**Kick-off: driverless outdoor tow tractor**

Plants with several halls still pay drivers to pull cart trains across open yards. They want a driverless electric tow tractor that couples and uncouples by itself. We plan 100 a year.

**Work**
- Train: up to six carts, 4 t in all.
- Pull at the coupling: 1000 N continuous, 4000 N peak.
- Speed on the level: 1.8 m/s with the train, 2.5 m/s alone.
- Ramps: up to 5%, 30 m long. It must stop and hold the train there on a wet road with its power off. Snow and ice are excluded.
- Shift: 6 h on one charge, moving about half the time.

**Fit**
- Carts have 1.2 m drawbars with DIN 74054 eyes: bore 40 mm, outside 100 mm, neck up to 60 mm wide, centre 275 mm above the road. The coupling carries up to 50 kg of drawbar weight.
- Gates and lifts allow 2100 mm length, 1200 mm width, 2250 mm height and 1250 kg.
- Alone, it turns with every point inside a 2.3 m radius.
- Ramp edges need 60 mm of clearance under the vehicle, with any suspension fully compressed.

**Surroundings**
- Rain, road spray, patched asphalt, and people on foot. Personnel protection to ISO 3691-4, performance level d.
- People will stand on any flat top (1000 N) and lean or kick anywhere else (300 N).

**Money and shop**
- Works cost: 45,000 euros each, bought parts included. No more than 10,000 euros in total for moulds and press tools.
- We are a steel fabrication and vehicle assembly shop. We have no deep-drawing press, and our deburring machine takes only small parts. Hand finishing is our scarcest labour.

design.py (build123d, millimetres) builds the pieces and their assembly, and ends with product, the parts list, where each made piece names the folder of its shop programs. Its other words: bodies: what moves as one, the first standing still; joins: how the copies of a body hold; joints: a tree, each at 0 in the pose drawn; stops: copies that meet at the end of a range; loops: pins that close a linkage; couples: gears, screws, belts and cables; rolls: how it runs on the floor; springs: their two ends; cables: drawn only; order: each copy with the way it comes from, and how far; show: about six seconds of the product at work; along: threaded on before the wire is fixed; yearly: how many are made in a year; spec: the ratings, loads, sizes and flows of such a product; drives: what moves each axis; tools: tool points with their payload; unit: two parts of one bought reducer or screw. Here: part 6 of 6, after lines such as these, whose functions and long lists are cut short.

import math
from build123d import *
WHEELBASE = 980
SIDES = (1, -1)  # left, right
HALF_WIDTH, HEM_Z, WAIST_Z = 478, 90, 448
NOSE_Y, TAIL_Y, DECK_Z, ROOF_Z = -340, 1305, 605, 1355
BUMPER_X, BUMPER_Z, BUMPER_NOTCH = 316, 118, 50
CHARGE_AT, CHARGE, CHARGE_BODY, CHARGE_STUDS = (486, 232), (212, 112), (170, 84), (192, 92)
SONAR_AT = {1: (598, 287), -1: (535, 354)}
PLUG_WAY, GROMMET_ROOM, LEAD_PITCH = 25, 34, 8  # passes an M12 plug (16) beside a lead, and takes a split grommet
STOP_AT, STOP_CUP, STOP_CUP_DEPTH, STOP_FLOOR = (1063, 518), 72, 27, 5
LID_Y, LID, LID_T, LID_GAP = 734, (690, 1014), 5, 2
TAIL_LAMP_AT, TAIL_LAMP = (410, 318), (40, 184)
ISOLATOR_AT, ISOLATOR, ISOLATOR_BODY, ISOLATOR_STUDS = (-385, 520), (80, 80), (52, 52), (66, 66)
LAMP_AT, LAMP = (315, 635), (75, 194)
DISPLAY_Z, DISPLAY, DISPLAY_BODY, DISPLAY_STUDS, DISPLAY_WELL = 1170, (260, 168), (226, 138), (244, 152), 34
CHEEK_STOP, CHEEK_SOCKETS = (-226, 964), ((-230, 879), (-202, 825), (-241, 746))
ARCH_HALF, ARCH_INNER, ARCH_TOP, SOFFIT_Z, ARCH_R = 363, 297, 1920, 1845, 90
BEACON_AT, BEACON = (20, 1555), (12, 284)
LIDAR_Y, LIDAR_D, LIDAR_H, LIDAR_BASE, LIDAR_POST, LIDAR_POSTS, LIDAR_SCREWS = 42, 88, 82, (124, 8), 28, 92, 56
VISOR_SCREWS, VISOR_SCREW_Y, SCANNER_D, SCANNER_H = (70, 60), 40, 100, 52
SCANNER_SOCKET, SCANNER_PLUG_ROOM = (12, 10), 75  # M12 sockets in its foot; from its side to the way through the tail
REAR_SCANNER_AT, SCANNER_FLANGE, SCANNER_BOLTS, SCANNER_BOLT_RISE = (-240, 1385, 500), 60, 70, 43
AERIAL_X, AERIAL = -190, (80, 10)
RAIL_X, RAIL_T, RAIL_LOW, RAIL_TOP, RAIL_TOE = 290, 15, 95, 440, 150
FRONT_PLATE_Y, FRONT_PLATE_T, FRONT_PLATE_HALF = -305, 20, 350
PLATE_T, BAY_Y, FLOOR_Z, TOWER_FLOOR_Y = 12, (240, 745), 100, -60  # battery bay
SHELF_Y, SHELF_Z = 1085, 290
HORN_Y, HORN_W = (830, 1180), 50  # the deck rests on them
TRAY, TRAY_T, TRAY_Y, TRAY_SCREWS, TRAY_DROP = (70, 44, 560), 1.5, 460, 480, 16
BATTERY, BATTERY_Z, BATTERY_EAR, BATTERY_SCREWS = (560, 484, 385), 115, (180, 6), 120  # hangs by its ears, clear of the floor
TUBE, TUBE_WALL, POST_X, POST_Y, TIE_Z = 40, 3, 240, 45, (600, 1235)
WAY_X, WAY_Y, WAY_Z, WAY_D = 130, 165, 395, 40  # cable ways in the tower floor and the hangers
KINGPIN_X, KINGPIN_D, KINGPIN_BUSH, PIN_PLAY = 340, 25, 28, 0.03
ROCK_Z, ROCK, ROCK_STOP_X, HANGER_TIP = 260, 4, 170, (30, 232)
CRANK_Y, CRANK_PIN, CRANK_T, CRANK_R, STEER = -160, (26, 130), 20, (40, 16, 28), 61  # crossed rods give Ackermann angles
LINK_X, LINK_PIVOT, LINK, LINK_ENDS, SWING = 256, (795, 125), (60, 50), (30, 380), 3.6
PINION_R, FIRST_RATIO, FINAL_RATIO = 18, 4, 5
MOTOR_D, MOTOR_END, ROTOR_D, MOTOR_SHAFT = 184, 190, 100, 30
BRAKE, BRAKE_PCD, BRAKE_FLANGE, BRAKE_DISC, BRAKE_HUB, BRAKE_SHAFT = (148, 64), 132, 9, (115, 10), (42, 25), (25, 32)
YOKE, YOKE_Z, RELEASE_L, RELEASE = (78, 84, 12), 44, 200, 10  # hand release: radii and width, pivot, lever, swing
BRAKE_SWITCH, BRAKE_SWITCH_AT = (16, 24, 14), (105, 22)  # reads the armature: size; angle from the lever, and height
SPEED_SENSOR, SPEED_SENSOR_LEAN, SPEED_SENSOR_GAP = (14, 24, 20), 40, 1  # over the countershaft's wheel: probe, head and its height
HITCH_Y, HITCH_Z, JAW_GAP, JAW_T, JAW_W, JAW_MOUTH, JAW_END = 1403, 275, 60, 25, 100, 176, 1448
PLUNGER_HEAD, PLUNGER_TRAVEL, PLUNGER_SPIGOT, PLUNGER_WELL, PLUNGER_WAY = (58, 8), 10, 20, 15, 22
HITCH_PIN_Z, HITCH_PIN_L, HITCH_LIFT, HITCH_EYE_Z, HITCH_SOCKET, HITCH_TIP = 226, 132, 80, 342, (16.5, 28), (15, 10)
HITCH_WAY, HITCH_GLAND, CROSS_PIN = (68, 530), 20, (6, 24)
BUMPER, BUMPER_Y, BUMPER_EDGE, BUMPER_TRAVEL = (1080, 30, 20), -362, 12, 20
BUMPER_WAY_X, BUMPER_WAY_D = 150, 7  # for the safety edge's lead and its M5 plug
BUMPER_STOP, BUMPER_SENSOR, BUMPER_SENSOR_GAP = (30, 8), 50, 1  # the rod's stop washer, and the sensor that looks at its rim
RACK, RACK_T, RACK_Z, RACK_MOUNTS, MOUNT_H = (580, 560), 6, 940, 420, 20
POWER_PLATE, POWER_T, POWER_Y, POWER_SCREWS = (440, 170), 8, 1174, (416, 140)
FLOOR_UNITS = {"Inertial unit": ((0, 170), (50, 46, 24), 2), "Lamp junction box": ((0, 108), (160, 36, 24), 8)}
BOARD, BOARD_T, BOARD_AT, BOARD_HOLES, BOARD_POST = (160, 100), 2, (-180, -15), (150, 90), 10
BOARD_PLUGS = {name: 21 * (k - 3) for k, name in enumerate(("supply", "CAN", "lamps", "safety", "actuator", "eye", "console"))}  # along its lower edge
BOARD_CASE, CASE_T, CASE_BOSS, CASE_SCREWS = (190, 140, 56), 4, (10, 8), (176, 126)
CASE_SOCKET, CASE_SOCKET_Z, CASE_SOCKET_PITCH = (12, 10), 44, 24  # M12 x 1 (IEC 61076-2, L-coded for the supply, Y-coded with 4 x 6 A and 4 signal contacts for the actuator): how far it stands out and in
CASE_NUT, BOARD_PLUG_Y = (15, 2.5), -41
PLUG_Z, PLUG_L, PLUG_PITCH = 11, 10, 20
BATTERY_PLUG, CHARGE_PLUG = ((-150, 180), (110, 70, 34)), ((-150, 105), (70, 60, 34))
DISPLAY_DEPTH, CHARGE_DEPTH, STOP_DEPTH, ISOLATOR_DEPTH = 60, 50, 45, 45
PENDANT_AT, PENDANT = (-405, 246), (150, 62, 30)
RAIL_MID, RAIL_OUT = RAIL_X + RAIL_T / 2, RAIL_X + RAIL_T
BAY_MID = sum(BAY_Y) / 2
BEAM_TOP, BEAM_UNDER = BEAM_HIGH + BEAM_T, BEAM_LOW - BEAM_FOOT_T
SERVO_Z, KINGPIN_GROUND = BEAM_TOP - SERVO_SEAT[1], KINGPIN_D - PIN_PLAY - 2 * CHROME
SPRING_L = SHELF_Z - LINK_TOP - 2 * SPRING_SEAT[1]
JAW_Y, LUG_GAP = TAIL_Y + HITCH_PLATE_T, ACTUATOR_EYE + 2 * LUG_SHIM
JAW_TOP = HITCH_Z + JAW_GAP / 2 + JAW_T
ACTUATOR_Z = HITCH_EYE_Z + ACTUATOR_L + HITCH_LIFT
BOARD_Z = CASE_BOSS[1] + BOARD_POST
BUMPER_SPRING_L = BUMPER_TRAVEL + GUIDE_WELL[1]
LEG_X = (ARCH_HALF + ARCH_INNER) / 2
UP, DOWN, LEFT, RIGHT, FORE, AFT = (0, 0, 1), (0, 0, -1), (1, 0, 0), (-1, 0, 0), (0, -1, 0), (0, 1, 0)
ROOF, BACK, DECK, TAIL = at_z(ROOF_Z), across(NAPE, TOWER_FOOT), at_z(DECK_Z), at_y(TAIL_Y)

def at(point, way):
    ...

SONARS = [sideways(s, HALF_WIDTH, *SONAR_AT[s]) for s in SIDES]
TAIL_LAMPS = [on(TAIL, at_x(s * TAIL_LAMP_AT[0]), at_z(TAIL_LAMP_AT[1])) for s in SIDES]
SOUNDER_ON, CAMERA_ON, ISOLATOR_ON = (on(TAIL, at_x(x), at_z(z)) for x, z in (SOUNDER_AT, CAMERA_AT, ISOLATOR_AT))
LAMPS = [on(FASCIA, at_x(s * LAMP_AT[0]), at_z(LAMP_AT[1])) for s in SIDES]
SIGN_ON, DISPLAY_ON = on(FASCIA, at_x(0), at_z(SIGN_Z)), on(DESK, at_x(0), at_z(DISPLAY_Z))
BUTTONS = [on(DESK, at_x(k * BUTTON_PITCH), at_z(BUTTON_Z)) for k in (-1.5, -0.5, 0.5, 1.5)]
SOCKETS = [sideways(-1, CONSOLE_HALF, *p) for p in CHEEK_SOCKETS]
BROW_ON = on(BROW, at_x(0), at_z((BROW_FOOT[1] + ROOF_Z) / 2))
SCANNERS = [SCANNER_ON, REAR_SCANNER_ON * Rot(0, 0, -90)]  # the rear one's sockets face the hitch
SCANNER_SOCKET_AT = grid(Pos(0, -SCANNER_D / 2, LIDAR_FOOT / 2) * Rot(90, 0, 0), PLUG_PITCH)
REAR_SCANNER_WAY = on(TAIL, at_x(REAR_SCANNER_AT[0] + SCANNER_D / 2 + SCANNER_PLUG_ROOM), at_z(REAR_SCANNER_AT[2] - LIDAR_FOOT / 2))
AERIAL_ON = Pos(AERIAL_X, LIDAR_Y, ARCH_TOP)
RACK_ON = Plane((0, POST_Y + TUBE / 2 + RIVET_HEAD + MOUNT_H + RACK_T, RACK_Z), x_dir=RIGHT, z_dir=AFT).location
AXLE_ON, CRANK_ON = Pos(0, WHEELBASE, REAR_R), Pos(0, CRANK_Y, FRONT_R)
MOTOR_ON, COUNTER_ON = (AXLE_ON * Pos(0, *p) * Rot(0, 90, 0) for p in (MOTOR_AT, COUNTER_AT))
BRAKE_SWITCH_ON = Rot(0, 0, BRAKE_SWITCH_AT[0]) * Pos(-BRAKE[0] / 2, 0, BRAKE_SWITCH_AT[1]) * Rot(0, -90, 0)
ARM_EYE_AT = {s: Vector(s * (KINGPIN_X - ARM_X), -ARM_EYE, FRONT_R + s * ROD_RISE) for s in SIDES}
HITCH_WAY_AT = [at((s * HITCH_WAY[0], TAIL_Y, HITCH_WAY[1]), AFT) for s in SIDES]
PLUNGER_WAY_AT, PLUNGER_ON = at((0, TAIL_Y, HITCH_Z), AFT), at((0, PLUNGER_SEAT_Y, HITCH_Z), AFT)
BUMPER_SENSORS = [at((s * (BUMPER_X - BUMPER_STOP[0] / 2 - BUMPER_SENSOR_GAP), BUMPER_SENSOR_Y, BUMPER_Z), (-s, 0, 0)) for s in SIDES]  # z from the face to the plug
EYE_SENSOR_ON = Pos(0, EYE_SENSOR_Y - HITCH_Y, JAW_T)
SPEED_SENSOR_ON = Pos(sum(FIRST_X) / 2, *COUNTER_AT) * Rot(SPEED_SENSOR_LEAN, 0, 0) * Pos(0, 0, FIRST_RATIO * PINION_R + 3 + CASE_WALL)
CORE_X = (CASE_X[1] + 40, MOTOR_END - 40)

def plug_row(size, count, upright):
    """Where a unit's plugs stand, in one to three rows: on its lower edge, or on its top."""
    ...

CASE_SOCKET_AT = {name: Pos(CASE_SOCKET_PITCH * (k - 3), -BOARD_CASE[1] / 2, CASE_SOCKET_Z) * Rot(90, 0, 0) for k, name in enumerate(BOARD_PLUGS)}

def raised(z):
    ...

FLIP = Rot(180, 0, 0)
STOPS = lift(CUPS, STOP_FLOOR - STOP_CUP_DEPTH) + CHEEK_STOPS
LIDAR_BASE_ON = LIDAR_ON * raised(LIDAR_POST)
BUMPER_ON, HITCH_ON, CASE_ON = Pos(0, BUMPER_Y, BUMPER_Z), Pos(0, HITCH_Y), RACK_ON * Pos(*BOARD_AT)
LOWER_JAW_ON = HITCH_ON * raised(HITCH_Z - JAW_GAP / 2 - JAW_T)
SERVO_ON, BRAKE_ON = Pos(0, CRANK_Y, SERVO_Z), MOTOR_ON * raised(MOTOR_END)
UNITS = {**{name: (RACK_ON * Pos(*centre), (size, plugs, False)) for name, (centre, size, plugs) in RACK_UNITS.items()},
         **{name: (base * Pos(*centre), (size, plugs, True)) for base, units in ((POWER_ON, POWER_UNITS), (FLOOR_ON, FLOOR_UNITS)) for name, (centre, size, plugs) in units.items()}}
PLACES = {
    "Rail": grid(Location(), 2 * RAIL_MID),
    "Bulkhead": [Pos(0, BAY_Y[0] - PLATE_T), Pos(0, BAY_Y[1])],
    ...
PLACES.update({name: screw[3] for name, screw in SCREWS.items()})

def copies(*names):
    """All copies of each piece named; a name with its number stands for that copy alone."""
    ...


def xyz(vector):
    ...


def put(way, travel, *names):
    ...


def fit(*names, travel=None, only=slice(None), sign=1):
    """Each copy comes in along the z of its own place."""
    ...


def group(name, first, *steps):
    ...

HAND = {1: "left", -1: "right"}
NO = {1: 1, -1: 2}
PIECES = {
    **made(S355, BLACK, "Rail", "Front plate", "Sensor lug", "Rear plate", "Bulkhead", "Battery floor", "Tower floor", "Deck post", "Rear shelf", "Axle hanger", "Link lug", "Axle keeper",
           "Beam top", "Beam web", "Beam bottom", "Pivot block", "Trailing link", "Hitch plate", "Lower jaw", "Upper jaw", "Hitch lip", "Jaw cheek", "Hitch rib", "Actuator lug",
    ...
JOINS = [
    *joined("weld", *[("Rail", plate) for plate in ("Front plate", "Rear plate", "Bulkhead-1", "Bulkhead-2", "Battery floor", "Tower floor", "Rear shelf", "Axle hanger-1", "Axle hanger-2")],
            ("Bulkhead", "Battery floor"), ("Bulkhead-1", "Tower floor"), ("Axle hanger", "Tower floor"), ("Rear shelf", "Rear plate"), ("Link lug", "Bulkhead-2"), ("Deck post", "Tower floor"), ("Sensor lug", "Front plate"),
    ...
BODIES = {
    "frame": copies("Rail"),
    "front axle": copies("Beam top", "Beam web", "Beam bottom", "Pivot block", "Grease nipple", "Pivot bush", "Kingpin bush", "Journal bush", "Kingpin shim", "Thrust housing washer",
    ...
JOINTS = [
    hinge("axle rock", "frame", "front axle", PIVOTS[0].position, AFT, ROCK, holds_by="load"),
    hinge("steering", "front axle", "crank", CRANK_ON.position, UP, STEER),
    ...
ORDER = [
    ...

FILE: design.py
    *group("hatch", ["Hatch"], put(-BACK.z_dir, 10, "Hatch rim", "Hatch seal"), fit("Flush pull", only=slice(4, 5))), *put(BACK.z_dir, 20, "@hatch"), *fit("Hatch screw"),
    *group("pendant", ["Pendant"], put(DOWN, 10, "Pendant magnet")), *put(UP, 20, "@pendant"),
]


# ---------------------------------------------------------------- cables
def lead(d, colour, *route):
    """A cable through the corners of its route, each rounded to four diameters. A body's name holds for the corners after it."""
    body, points = "frame", []
    for item in route:
        if isinstance(item, str):
            body = item
        else:
            points.append((body, Vector(item)))
    ways = [(b - a).normalized() for (_, a), (_, b) in zip(points, points[1:])]
    through = [[points[0][0], xyz(points[0][1]), xyz(ways[0])]]
    for (body, point), before, after in zip(points[1:], ways, ways[1:]):
        back = 4 * d * math.tan(math.radians(before.get_angle(after)) / 2)
        through += [[body, xyz(point - before * back), xyz(before)], [body, xyz(point + after * back), xyz(after)]]
    return {"d": d, "finish": f"{colour} rubber", "through": through + [[points[-1][0], xyz(points[-1][1]), xyz(ways[-1])]]}


def out(place, by):
    return [place.position, (place * raised(by)).position]


def plug(name, k):
    if name == "Vehicle board":
        return CASE_ON * CASE_SOCKET_AT[k] * raised(CASE_SOCKET[0])
    place, shape = UNITS[name]
    return place * plug_row(*shape)[k] * raised(PLUG_L)


def rack(name, k, x, y=None, drop=30):
    """From a plug on the electronics plate, down and along between the rows to the side."""
    tip, below = out(plug(name, k), drop + 8 * (name == "Vehicle board"))
    return [tip, below, (x, y or tip.Y, below.Z)]


def top(name, k, z):
    """From an upright plug up to a height."""
    tip = plug(name, k).position
    return [tip, (tip.X, tip.Y, z)]


def lane(s, number):
    return s * (RAIL_OUT + 13 + 8.5 * (number % LANES))


def trough(s, number, y, end):
    """Down into a tray, along it in one of two layers, and up over the rear fender as far as `end`."""
    x, layer = lane(s, number), 9 * (number // LANES)
    z, over = RAIL_TOP - TRAY[1] + 8 + layer, OVER_Z + layer
    return [(x, y, z)] + ([(x, end, z)] if end < BAY_Y[1] else [(x, BAY_Y[1] - 60, z), (x, BAY_Y[1] + 20, over), (x, end, over)])


def tray(name, k, s, number, end, drop=30):
    """From the electronics plate through a tray."""
    y = RACK_ON.position.Y + PLUG_Z + PLUG_PITCH * (number // LANES)
    return rack(name, k, lane(s, number), y, drop) + trough(s, number, y, end)


def junction(k, x, z):
    """From the lamp junction box up and to the side."""
    return [*top("Lamp junction box", k, z), (x, JUNCTION_Y, z)]


def patch(first, j, second, k, x, y, drop=30):
    """From row to row on the electronics plate."""
    return [*rack(first, j, x, y, drop), *rack(second, k, x, y)[::-1]]


def ahead(name, k, x, y, drop=30):
    """From the electronics plate round its edge and forward."""
    run = rack(name, k, x, drop=drop)
    return [*run, (x, y, run[-1][2])]


def rear(place, deep, by=40):
    """Into the back of a panel fitting."""
    return out(place * FLIP * raised(deep), by)[::-1]


def battery(socket, way, aside, by):
    """From a side of one of the battery's plugs."""
    (x, y), size = socket
    point = Vector(x + way[0] * size[0] / 2, BAY_MID + y + way[1] * size[1] / 2, BATTERY_Z + BATTERY[2] + size[2] / 2)
    return out(at(point + Vector(way).cross(Vector(UP)) * aside, way), by)


def inlet(aside):
    """From the charging port up past the tray."""
    y = CHARGE_AT[0] + aside
    return [(CHARGE_DEPTH / 2 - HALF_WIDTH + 10, y, CHARGE_AT[1] + CHARGE_BODY[1] / 2), (-RAIL_OUT - 120, y, LOOP_Z - 38)]


def leg(s, aside, low, high=None):
    """Up inside a leg of the arch."""
    return [(s * (LEG_X + aside), BROW_ON.position.Y, z) for z in (low, high or BAR_Z)]


def sensing(k, socket, by):
    """Into one of a scanner's two sockets."""
    return out(SCANNERS[k] * SCANNER_SOCKET_AT[socket] * raised(SCANNER_SOCKET[1]), by)[::-1]


def kingpin(s, aside):
    """From an angle sensor along the beam, through the hangers and up through the tower floor."""
    return ["front axle", (s * (KINGPIN_X - 22), aside, BEAM_TOP + 14), (s * (WAY_X + 40), aside, BEAM_TOP + 14), "frame", (s * (WAY_X - 40 + aside), aside, WAY_Z - 60),
            *[(s * (WAY_X + aside), y, z) for y, z in ((aside, WAY_Z), (WAY_Y, WAY_Z), (WAY_Y, LOOP_Z))]]


def from_bumper(s, x, k, side, drop):
    """Up behind the front plate, under the nose shelf, and to the safety controller."""
    return [(s * x, FRONT_PLATE_Y + 10, BUMPER_Z + 140), (s * x, FRONT_PLATE_Y + 10, RAIL_TOP - 15), (s * x, -170, RAIL_TOP - 15), (s * side, -100, LOOP_Z),
            *ahead("Safety controller", k, s * side, -100, drop)[::-1]]


OVER_Z, LOOP_Z, BAR_Z, LANES, JUNCTION_Y = RAIL_TOP + 35, DECK_Z - 50, ARCH_TOP - 40, 7, FLOOR_UNITS["Lamp junction box"][0][1]
TERMINALS = [at((CORE_X[0] + 5 + PLUG_PITCH * k, MOTOR_ON.position.Y, MOTOR_ON.position.Z + MOTOR_D / 2 + 33), UP) for k in range(4)]
BRAKE_LEAD = BRAKE_ON * Rot(0, 0, 45) * at((-BRAKE[0] / 2, 0, BRAKE[1] - 6), RIGHT)
BRAKE_SWITCH_LEAD, SPEED_LEAD = BRAKE_ON * BRAKE_SWITCH_ON * raised(BRAKE_SWITCH[2]), AXLE_ON * SPEED_SENSOR_ON * raised(SPEED_SENSOR[2])
SERVO_PLUGS = [at((59, CRANK_Y + v, SERVO_Z + 214), LEFT) for v in (-11, 11)]
ISOLATOR_POLES = [ISOLATOR_ON * Pos(s * 13, 0) for s in SIDES]

# Rails   48 V: battery, 51.2 V 280 Ah, through the isolator on the tail to the main fuses
#               200 A: contactor (250 A) and inverter, 275 A peak in the phases, on 35 mm2
#               60 A, on 10 mm2: fuse block: 30 A steering drive (6 mm2), 15 A converter 24 V (2.5 mm2), 5 A converter 12 V and 5 A inverter's key input (1 mm2)
#         24 V: converter, 16 A: computer (camera, sonars and inertial unit on their leads), safety controller (scanners, brake, contactor), vehicle board (7 A)
#         12 V: converter, 8 A: switch (and the lidar, over Ethernet), router, display
# The charging port has its own plug, 120 A fuse and relay in the pack; it is dead until a charger's pilot contact closes the relay, which also blocks travel
# The right selector is the key switch and wakes the pack. The inverter charges its link from its key input and reports it; only then does the contactor close
# Traction motor: inverter, three 35 mm2 phases; encoder and thermistor on one lead.  Steering motor and encoder, left angle sensor's CAN: steering drive
# Safety controller, two channels each: both scanners, bumper edge, both bumper sensors, the loop of four stop buttons, reset button and mode selector, the speed sensor,
#     both angle sensors and the inclinometer; and the contactor's mirror contact and the brake's armature switch
# It limits the speed and switches the scanners' fields by its own sensors, and trips if two channels differ, or if the two kingpins stand 3 degrees off the linkage's table
# Its outputs: contactor, brake (1.7 A, both poles), stop request and torque-off of the inverter, torque-off of the steering drive, and the hitch's feed, at standstill only
# The brake gives 2840 N at the tyres. The rear axle bears 6580 N, and 5730 N while 4 t of carts push, so a wet road (grip 0.5) still takes the whole of it
# The speed is limited by the slope, always as for the whole train on a wet road, with 0.2 s to react and nothing credited for rolling. The longest field is 9 m:
#     fall to 1 %: 2.5 m/s, stops in 7.4 m;  to 3 %: 1.8 m/s, 6.9 m;  to 5 %: 0.6 m/s, 3.7 m.  The brake holds the train on 5.7 %
#     The map lowers the limit a field's length before a fall, and the inclinometer checks it. No route is steeper than 5 %, up or down, or is run on snow or ice
# With carts the computer keeps the rear axle on a radius of 1.4 m or more: a drawbar of 1.2 m then swings 72 degrees at most, of the 92 that the jaw allows
# The scanners see from the road up, ahead of the bumper and behind the tail. Backward the tractor creeps at 0.3 m/s, sounds, and finds the drawbar with the rear scanner and camera
# The bumper alone guards only at 0.05 m/s: over the first 0.15 m of each start, which the console hides from the scanner, and wherever a field is muted for docking
#     Its edge trips at 25 N, before the springs give (58 N at a tip), or else a bumper sensor within 5 mm; the train then stands in 12 mm, inside the stroke of 20
# On a trip the inverter brakes on a watched ramp while the steering stays live; at rest, or if the ramp is missed, torque goes off, the contactor opens and the brake falls in
# After a stop button or the bumper it waits for the reset button; the computer stays on
# The armature switch must follow the brake's coil, or travel is blocked; and at each switching on, the motor pulls 24 N m against the shut brake, which must not slip
# A dead tractor is pushed with the hand release held, or with the brake fed from outside through a hold-to-run button
# Vehicle board: hitch actuator (3 A) with end switches, eye sensor, hitch button, and through the junction box lamps, each strip and the sounder
# The hitch pin goes down only with the plunger home, and at 150 N, by the actuator's current; the tractor backs off the pull before it lifts. Travel is blocked between the end switches
# Ethernet: computer, lidar, scanners, safety controller, router.  CAN: computer to vehicle board, steering drive, inverter and battery, inertial unit, sonars
# Each line below is a jacketed cable with all its cores, on a socket of its own or looped through a button's terminals
# Each is laid with its plugs on: the ways pass an M12 plug, and the grommets and glands in them are split
# The conduit at plate edges and the ties along the frame are left out
CABLES = [
    # traction power
    lead(12, "red", *battery(BATTERY_PLUG, AFT, 14, 100), (ISOLATOR_AT[0] - 13, WHEELBASE, LOOP_Z), (ISOLATOR_AT[0] - 13, STOP_AT[0] + 50, LOOP_Z), *rear(ISOLATOR_POLES[1], ISOLATOR_DEPTH, 60)),
    lead(12, "red", *rear(ISOLATOR_POLES[0], ISOLATOR_DEPTH, 140)[::-1], (-230, POWER_Y - 54, ISOLATOR_AT[1]), *top("Main fuse", 0, ISOLATOR_AT[1])[::-1]),
    lead(12, "red", *top("Main fuse", 1, OVER_Z), (-190, POWER_Y - 60, LOOP_Z), (-235, POWER_Y + 62, LOOP_Z - 10), *top("Main contactor", 0, OVER_Z)[::-1]),
    lead(12, "red", *top("Main contactor", 2, OVER_Z), *top("Traction inverter", 1, OVER_Z)[::-1]),
    lead(12, "black", *battery(BATTERY_PLUG, AFT, 38, 150), *top("Traction inverter", 0, LOOP_Z - 38)[::-1]),
    *[lead(12, "orange", "rear axle", *out(TERMINALS[k], 75), "frame", *top("Traction inverter", 3 + k, LOOP_Z)[::-1]) for k in range(3)],
    lead(6, "black", "rear axle", *out(TERMINALS[3], 60), "frame", *top("Traction inverter", 6, LOOP_Z - 20)[::-1]),
    *[lead(d, colour, *inlet(v), *battery(CHARGE_PLUG, RIGHT, v, 170)[::-1]) for v, d, colour in ((0, 12, "red"), (20, 12, "black"), (-20, 4, "black"))],
    # key switch and auxiliary power
    lead(5, "black", *rear(BUTTONS[0], 40, 70)[::-1], (-WAY_X - 50, -80, TIE_Z[0] + 50), (-WAY_X - 50, 110, TIE_Z[0] + 50), (-WAY_X - 50, WAY_Y, LOOP_Z - 38), (-WAY_X / 2, BAY_MID, LOOP_Z - 38),
         *battery(BATTERY_PLUG, LEFT, 0, 50)[::-1]),
    lead(7, "red", *top("Main fuse", 2, OVER_Z - 40), *top("Fuse block", 0, OVER_Z - 40)[::-1]),
    lead(7, "black", *top("Traction inverter", 2, OVER_Z - 30), *top("Fuse block", 4, OVER_Z - 30)[::-1]),
    lead(4, "red", *top("Fuse block", 5, OVER_Z - 55), *top("Traction inverter", 9, OVER_Z - 55)[::-1]),
    *[lead(d, "black", *tray(name, k, -1, j, POWER_Y - 90 + 12 * j, 40 + 10 * j), *top("Fuse block", j + 1, OVER_Z)[::-1])
      for j, (d, name, k) in enumerate(((7, "Converter 24 V", 3), (6, "Converter 12 V", 3), (8, "Steering drive", 5)))],
    lead(6, "black", *patch("Converter 24 V", 0, "Computer", 9, -300, 110)),
    lead(6, "black", *patch("Converter 24 V", 1, "Safety controller", 7, -300, 120)),
    lead(7, "black", *patch("Converter 24 V", 2, "Vehicle board", "supply", 306, 110)),
    lead(5, "black", *patch("Converter 12 V", 1, "Ethernet switch", 7, -300, 130)),
    lead(5, "black", *patch("Converter 12 V", 2, "Radio router", 3, -300, 140)),
    lead(5, "black", *ahead("Converter 12 V", 0, 298, -60), (298, -60, DISPLAY_Z - 80), *rear(DISPLAY_ON * Pos(30, 0), DISPLAY_DEPTH)),
    # steering
    *[lead(d, colour, "front axle", *out(SERVO_PLUGS[k], 120 + 20 * k), "frame", (170 + 20 * k, CRANK_Y + 20, LOOP_Z - 20), *top("Steering drive", 2 - k, LOOP_Z - 20)[::-1])
      for k, (d, colour) in enumerate(((8, "orange"), (6, "green")))],
    lead(5, "black", *kingpin(1, -3), *top("Steering drive", 3, LOOP_Z)[::-1]),
    *[lead(5, "yellow", *kingpin(s, 3), (s * 298, 140, LOOP_Z), *rack("Safety controller", k, s * 298, 140, 45)[::-1]) for s, k in zip(SIDES, (12, 16))],
    # stop circuit
    lead(5, "yellow", *ahead("Safety controller", 2, 315, -150), *rear(STOPS[2], STOP_DEPTH)),
    lead(5, "yellow", *rear(STOPS[2], STOP_DEPTH)[::-1], (0, CHEEK_STOP[0] + 20, CHEEK_STOP[1] - 30), *rear(STOPS[3], STOP_DEPTH)),
    lead(5, "yellow", *rear(STOPS[3], STOP_DEPTH, 32)[::-1], (-325, -80, CHEEK_STOP[1] - 60), *tray("Safety controller", 3, -1, 3, STOP_AT[0] - 60)[2:], *rear(STOPS[1], STOP_DEPTH, 30)),
    lead(5, "yellow", *rear(STOPS[1], STOP_DEPTH, 100)[::-1], (-200, STOP_AT[0], LOOP_Z + 20), (200, STOP_AT[0], LOOP_Z + 20), *rear(STOPS[0], STOP_DEPTH, 100)),
    lead(5, "yellow", *tray("Safety controller", 3, 1, 3, STOP_AT[0] - 60, 50), *rear(STOPS[0], STOP_DEPTH, 30)),
    lead(4, "yellow", "bumper", (BUMPER_WAY_X, BUMPER_Y - BUMPER[1], BUMPER_Z), (BUMPER_WAY_X, FRONT_PLATE_Y + 40, BUMPER_Z), "frame", (BUMPER_WAY_X - 90, FRONT_PLATE_Y + 60, BUMPER_Z + 60),
         *from_bumper(1, BUMPER_WAY_X, 4, RAIL_OUT, 60)),
    *[lead(4, "yellow", *out(sensor * raised(BUMPER_SENSOR), 50), *from_bumper(s, BUMPER_WAY_X + 50, k, RAIL_OUT + 8, 66)) for s, k, sensor in zip(SIDES, (17, 18), BUMPER_SENSORS)],
    lead(5, "yellow", *tray("Safety controller", 5, 1, 1, POWER_Y - 60, 70), (200, POWER_Y + 52, OVER_Z + 25), *top("Main contactor", 1, OVER_Z + 25)[::-1]),
    lead(5, "yellow", *tray("Safety controller", 10, 1, 7, POWER_Y - 80, 38), *top("Traction inverter", 10, OVER_Z + 9)[::-1]),
    lead(6, "yellow", *tray("Safety controller", 9, 1, 0, HORN_Y[0] + 60, 55), (BRAKE_LEAD.position.X, HORN_Y[0] + 40, LOOP_Z - 20), "rear axle", *out(BRAKE_LEAD, 50)[::-1]),
    lead(4, "yellow", *tray("Safety controller", 15, 1, 11, HORN_Y[0] + 45, 48), (RAIL_X - 30, HORN_Y[0] + 45, OVER_Z + 9), (BRAKE_SWITCH_LEAD.position.X, HORN_Y[0] - 10, RAIL_TOP), "rear axle", *out(BRAKE_SWITCH_LEAD, 40)[::-1]),
    lead(5, "yellow", *tray("Safety controller", 11, 1, 8, BAY_Y[1] - 60, 62), *[(x, BAY_Y[1] + 40, OVER_Z + 18) for x in (lane(1, 8), SPEED_LEAD.position.X)], "rear axle", *out(SPEED_LEAD, 50)[::-1]),
    lead(5, "yellow", *rack("Safety controller", 19, -312, 170, 52), (-312, 170, LOOP_Z - 20), *top("Inertial unit", 1, LOOP_Z - 20)[::-1]),
    lead(5, "yellow", *patch("Safety controller", 1, "Steering drive", 4, 300, 130, 56)),
    lead(6, "yellow", *out(plug("Safety controller", 0), 65), *out(plug("Vehicle board", "safety"), 38)[::-1]),
    lead(5, "yellow", *ahead("Safety controller", 13, 322, -120, 50), *rear(BUTTONS[3], 40, 60)),
    lead(4, "yellow", *rear(BUTTONS[3], 40, 30)[::-1], *rear(BUTTONS[2], 40, 30)),

    *[lead(5, colour, *rack(name, k, s * (LEG_X - 1), drop=42), *leg(s, -1, z), *[(s * LEAD_PITCH / 2, VISOR_SCREW_Y, high) for high in (BAR_Z, SOFFIT_Z - 30)], *sensing(0, NO[s] - 1, 20))
      for s, colour, name, k, z in ((-1, "yellow", "Safety controller", 6, RACK_Z), (1, "blue", "Ethernet switch", 2, RACK_Z + 180))],
    *[lead(5, colour, *tray(name, k, -1, number, WHEELBASE + 40 + 12 * s, 38), *[(REAR_SCANNER_WAY * Pos(s * LEAD_PITCH / 2, 0, z)).position for z in (-160, REAR_SCANNER_AT[1] - TAIL_Y + s * PLUG_PITCH / 2)],
           *sensing(1, 2 - NO[s], 20)[1:]) for s, colour, name, k, number in ((-1, "yellow", "Safety controller", 8, 7), (1, "blue", "Ethernet switch", 3, 8))],
    # hitch, lamps and sounder
    lead(7, "black", *tray("Vehicle board", "actuator", 1, 2, WHEELBASE), (HITCH_WAY[0] + 130, POWER_Y + 40, HITCH_WAY[1]), *out(HITCH_WAY_AT[0], -90)[1:], *out(HITCH_WAY_AT[0], 72)[1:],
         (HITCH_WAY[0], HITCH_Y - 26, ACTUATOR_Z - 165), (0, HITCH_Y - 38, ACTUATOR_Z - 165), (0, HITCH_Y - 38, ACTUATOR_Z - 105)),
    lead(6, "black", *tray("Vehicle board", "eye", -1, 4, WHEELBASE + 20, 40), *out(HITCH_WAY_AT[1], -140)[1:], *out(HITCH_WAY_AT[1], 72)[1:],
         *[(-HITCH_WAY[0] - 4, JAW_Y + 15, z) for z in (JAW_TOP + 50, HITCH_Z - 105)], *out(LOWER_JAW_ON * EYE_SENSOR_ON * FLIP * raised(35), 40)[::-1]),
    *[lead(3, "black", *out(CASE_ON * place * FLIP * raised(CASE_T + CASE_SOCKET[1]), 15), (CASE_ON * Pos(BOARD_PLUGS[name], BOARD_PLUG_Y, BOARD_Z + BOARD_T)).position) for name, place in CASE_SOCKET_AT.items()],
    lead(7, "black", *rack("Vehicle board", "lamps", 312, 150, 38), (312, 150, TIE_Z[0]), *top("Lamp junction box", 3, TIE_Z[0])[::-1]),
    *[lead(5, "black", *junction(k, lane(s, 5), OVER_Z + 35), *trough(s, 5, JUNCTION_Y, TAIL_Y - 55), (s * TAIL_LAMP_AT[0], TAIL_Y - 55, RAIL_TOP), *rear(TAIL_LAMPS[NO[s] - 1], 10, 45))
      for s, k in zip(SIDES, (7, 0))],
    *[lead(5, "black", *junction(k, s * LAMP_AT[0], OVER_Z + 45), (s * LAMP_AT[0], -20, LAMP_AT[1]), *rear(LAMPS[NO[s] - 1], 10, 120)) for s, k in zip(SIDES, (6, 1))],
    *[lead(4, "black", *junction(k, s * (LEG_X + 5), LOOP_Z + 10), *leg(s, 5, TIE_Z[0] + 50, ROOF_Z - 10),
           *out(at((s * (ARCH_HALF - 6), BEACON_AT[0], BEACON_AT[1] - BEACON[1] / 2), DOWN), 20)[::-1]) for s, k in zip(SIDES, (5, 2))],
    lead(4, "black", *junction(4, lane(1, 10), LOOP_Z + 20), *trough(1, 10, JUNCTION_Y + 15, SHELF_Y), *rear(SOUNDER_ON, 30, 140)),
    # console
    lead(5, "black", *ahead("Vehicle board", "console", 310, -110, 46), *rear(BUTTONS[1], 40, 60)),
    *[lead(5, "black", *ahead(name, k, -300 - 10 * j, -100), *rear(SOCKETS[j], 30, 70 - 10 * j)) for j, (name, k) in enumerate((("Ethernet switch", 6), ("Computer", 8), ("Radio router", 1)))],
    lead(9, "black", *out(SOCKETS[1] * raised(9), 70), (-HALF_WIDTH - 8, -30, DECK_Z + 110), (-HALF_WIDTH - 30, 130, DECK_Z + 25), *out(at((PENDANT_AT[0] - PENDANT[0] / 2, PENDANT_AT[1], DECK_Z + 12), RIGHT), 50)[::-1]),
    # data
    lead(6, "blue", *out(plug("Computer", 10), 30), *out(plug("Ethernet switch", 0), 30)[::-1]),
    lead(6, "blue", *patch("Ethernet switch", 5, "Radio router", 0, -312, 150)),
    lead(6, "blue", *patch("Ethernet switch", 4, "Safety controller", 14, -304, 160)),
    lead(7, "black", *rack("Ethernet switch", 1, LEG_X - 7, drop=35), *leg(1, -7, RACK_Z + 180, BAR_Z + 8), (0, LIDAR_Y, BAR_Z + 8), (LIDAR_BASE_ON * raised(LIDAR_BASE[1])).position),
    lead(6, "black", *rack("Radio router", 2, 7 - LEG_X, drop=50), *leg(-1, -7, RACK_Z, BAR_Z - 8), (AERIAL_X, LIDAR_Y, BAR_Z - 8), (AERIAL_ON * raised(-10)).position),
    lead(6, "blue", *ahead("Computer", 0, 300, -20), *rear(DISPLAY_ON * Pos(-30, 0), DISPLAY_DEPTH)),
    lead(4, "black", *tray("Computer", 4, 1, 9, SHELF_Y - 20, 44), *rear(CAMERA_ON, 30, 160)),
    lead(5, "violet", *patch("Computer", 1, "Vehicle board", "CAN", 300, 140)),
    lead(5, "violet", *patch("Computer", 2, "Steering drive", 0, 300, 150)),
    lead(5, "violet", *tray("Computer", 3, 1, 4, POWER_Y - 80, 37), *top("Traction inverter", 7, OVER_Z)[::-1]),
    lead(5, "violet", *top("Traction inverter", 8, LOOP_Z), (-WAY_X, WHEELBASE - 100, LOOP_Z), *battery(BATTERY_PLUG, AFT, -20, 60)[::-1]),
    lead(5, "violet", *rack("Computer", 5, 312, 160), (312, 160, LOOP_Z - 20), *top("Inertial unit", 0, LOOP_Z - 20)[::-1]),
    *[lead(5, "violet", *tray("Computer", k, s, 6, SONAR_AT[s][0] - 70, 44), (lane(s, 6), SONAR_AT[s][0], OVER_Z), (s * (HALF_WIDTH - 65), SONAR_AT[s][0], OVER_Z), *rear(SONARS[NO[s] - 1], 30, 35))
      for s, k in zip(SIDES, (6, 7))],
]

product = {
    "name": "Driverless tow tractor",
    "yearly": 100,
    "pieces": PIECES,
    "bodies": BODIES,
    "joins": JOINS,
    "joints": JOINTS,
    "stops": [*[{"joint": "axle rock", "at": s * ROCK, "between": ["Beam top-1", "Axle hanger-1"]} for s in SIDES],
              {"joint": "rear suspension", "at": SWING, "between": ["Axle housing-1", "Bump stop-1"]},
              {"joint": "rear suspension", "at": -SWING, "between": ["Axle housing-1", "Axle keeper-1"]},
              {"joint": "bumper", "at": 0, "between": ["Bumper stop washer-1", "Bumper guide-1"]},
              {"joint": "bumper", "at": BUMPER_TRAVEL, "between": ["Bumper bar-1", "Bumper guide-1"]},
              {"joint": "plunger", "at": 0, "between": ["Plunger washer-1", "Plunger guide-1"]},
              {"joint": "plunger", "at": PLUNGER_TRAVEL, "between": ["Throat plunger-1", "Plunger guide-1"]},
              *[{"joint": "brake release", "at": angle, "between": ["Brake lever-1", "Brake-1"]} for angle in (0, RELEASE)]],
    "loops": [{"between": [f"{HAND[s]} tie rod", f"{HAND[s]} knuckle"], "at": xyz(ARM_EYE_AT[s]), "axis": list(UP)} for s in SIDES],
    # in a bend the differential lets the wheels differ about this mean
    "couples": [*[{"follows": f"{HAND[s]} rear wheel", "drive": "differential", "ratio": 1, "between": [f"Half shaft-{NO[s]}", "Differential-1"], "unit": True} for s in SIDES],
                {"follows": "countershaft", "drive": "differential", "ratio": -FINAL_RATIO, "between": ["Countershaft-1", "Differential-1"], "unit": True},
                {"follows": "rotor", "drive": "countershaft", "ratio": -FIRST_RATIO, "between": ["Motor rotor-1", "Countershaft-1"], "unit": True}],
    "springs": [*[{"copy": copy, "from": ["rear axle", xyz(p.position)], "to": ["frame", xyz((p * raised(SPRING_L)).position)]} for copy, p in zip(copies("Rear spring"), PLACES["Rear spring"])],
                *[{"copy": copy, "from": ["frame", xyz(p.position)], "to": ["bumper", xyz((p * raised(BUMPER_SPRING_L)).position)]} for copy, p in zip(copies("Bumper spring"), PLACES["Bumper spring"])],
                {"copy": "Plunger spring-1", "from": ["frame", xyz((PLUNGER_ON * raised(-PLUNGER_WELL)).position)], "to": ["plunger", xyz((PLUNGER_ON * raised(PLUNGER_TRAVEL)).position)]}],
    "drives": [{"joint": "differential", "by": ["Motor stator-1", "Motor rotor-1"], "rated": 284, "peak": 840, "speed": 754, "brake": True},
               {"joint": "steering", "by": ["Steering gearmotor-1", "Steering shaft-1"], "rated": 215, "peak": 400, "speed": 50},
               {"joint": "hitch", "by": ["Actuator-1", "Actuator rod-1"], "rated": 750, "peak": 750, "speed": 20, "brake": True}],
    "tools": [{"on": "Lower jaw-1", "at": [0, HITCH_Y, HITCH_Z], "payload_kg": 50}],  # a drawbar's weight on the jaw
    "rolls": {"along": list(FORE), "wheels": [[f"{HAND[s]} {axle.lower()} wheel", f"{axle} tyre-{NO[s]}"] for axle in ("Front", "Rear") for s in SIDES], "driven_by": "left rear wheel"},
    "cables": CABLES,
    "order": ORDER,
    "show": [{"light": True, "seconds": 0.3}, {"move": {"differential": 270}, "seconds": 1.3}, {"move": {"steering": STEER}, "seconds": 0.8}, {"move": {"steering": -STEER}, "seconds": 1.2},
             {"move": {"steering": 0}, "seconds": 0.6}, {"move": {"hitch": HITCH_LIFT}, "seconds": 1}, {"move": {"differential": 180, "plunger": PLUNGER_TRAVEL}, "seconds": 0.8},
             {"move": {"hitch": 0}, "seconds": 1}, {"move": {"differential": 450, "plunger": 0}, "seconds": 1.2}],
    "spec": {"grams": 1000000,
             "volts": 51.2, "run_hours": 6,
             "loads": [{"on": "Hitch pin-1", "newtons": 4000, "way": list(AFT), "at": [0, HITCH_Y, HITCH_Z]},
                       {"on": "Deck lid-1", "newtons": 1000, "way": list(DOWN), "at": [0, LID_Y, DECK_Z]}]},
}
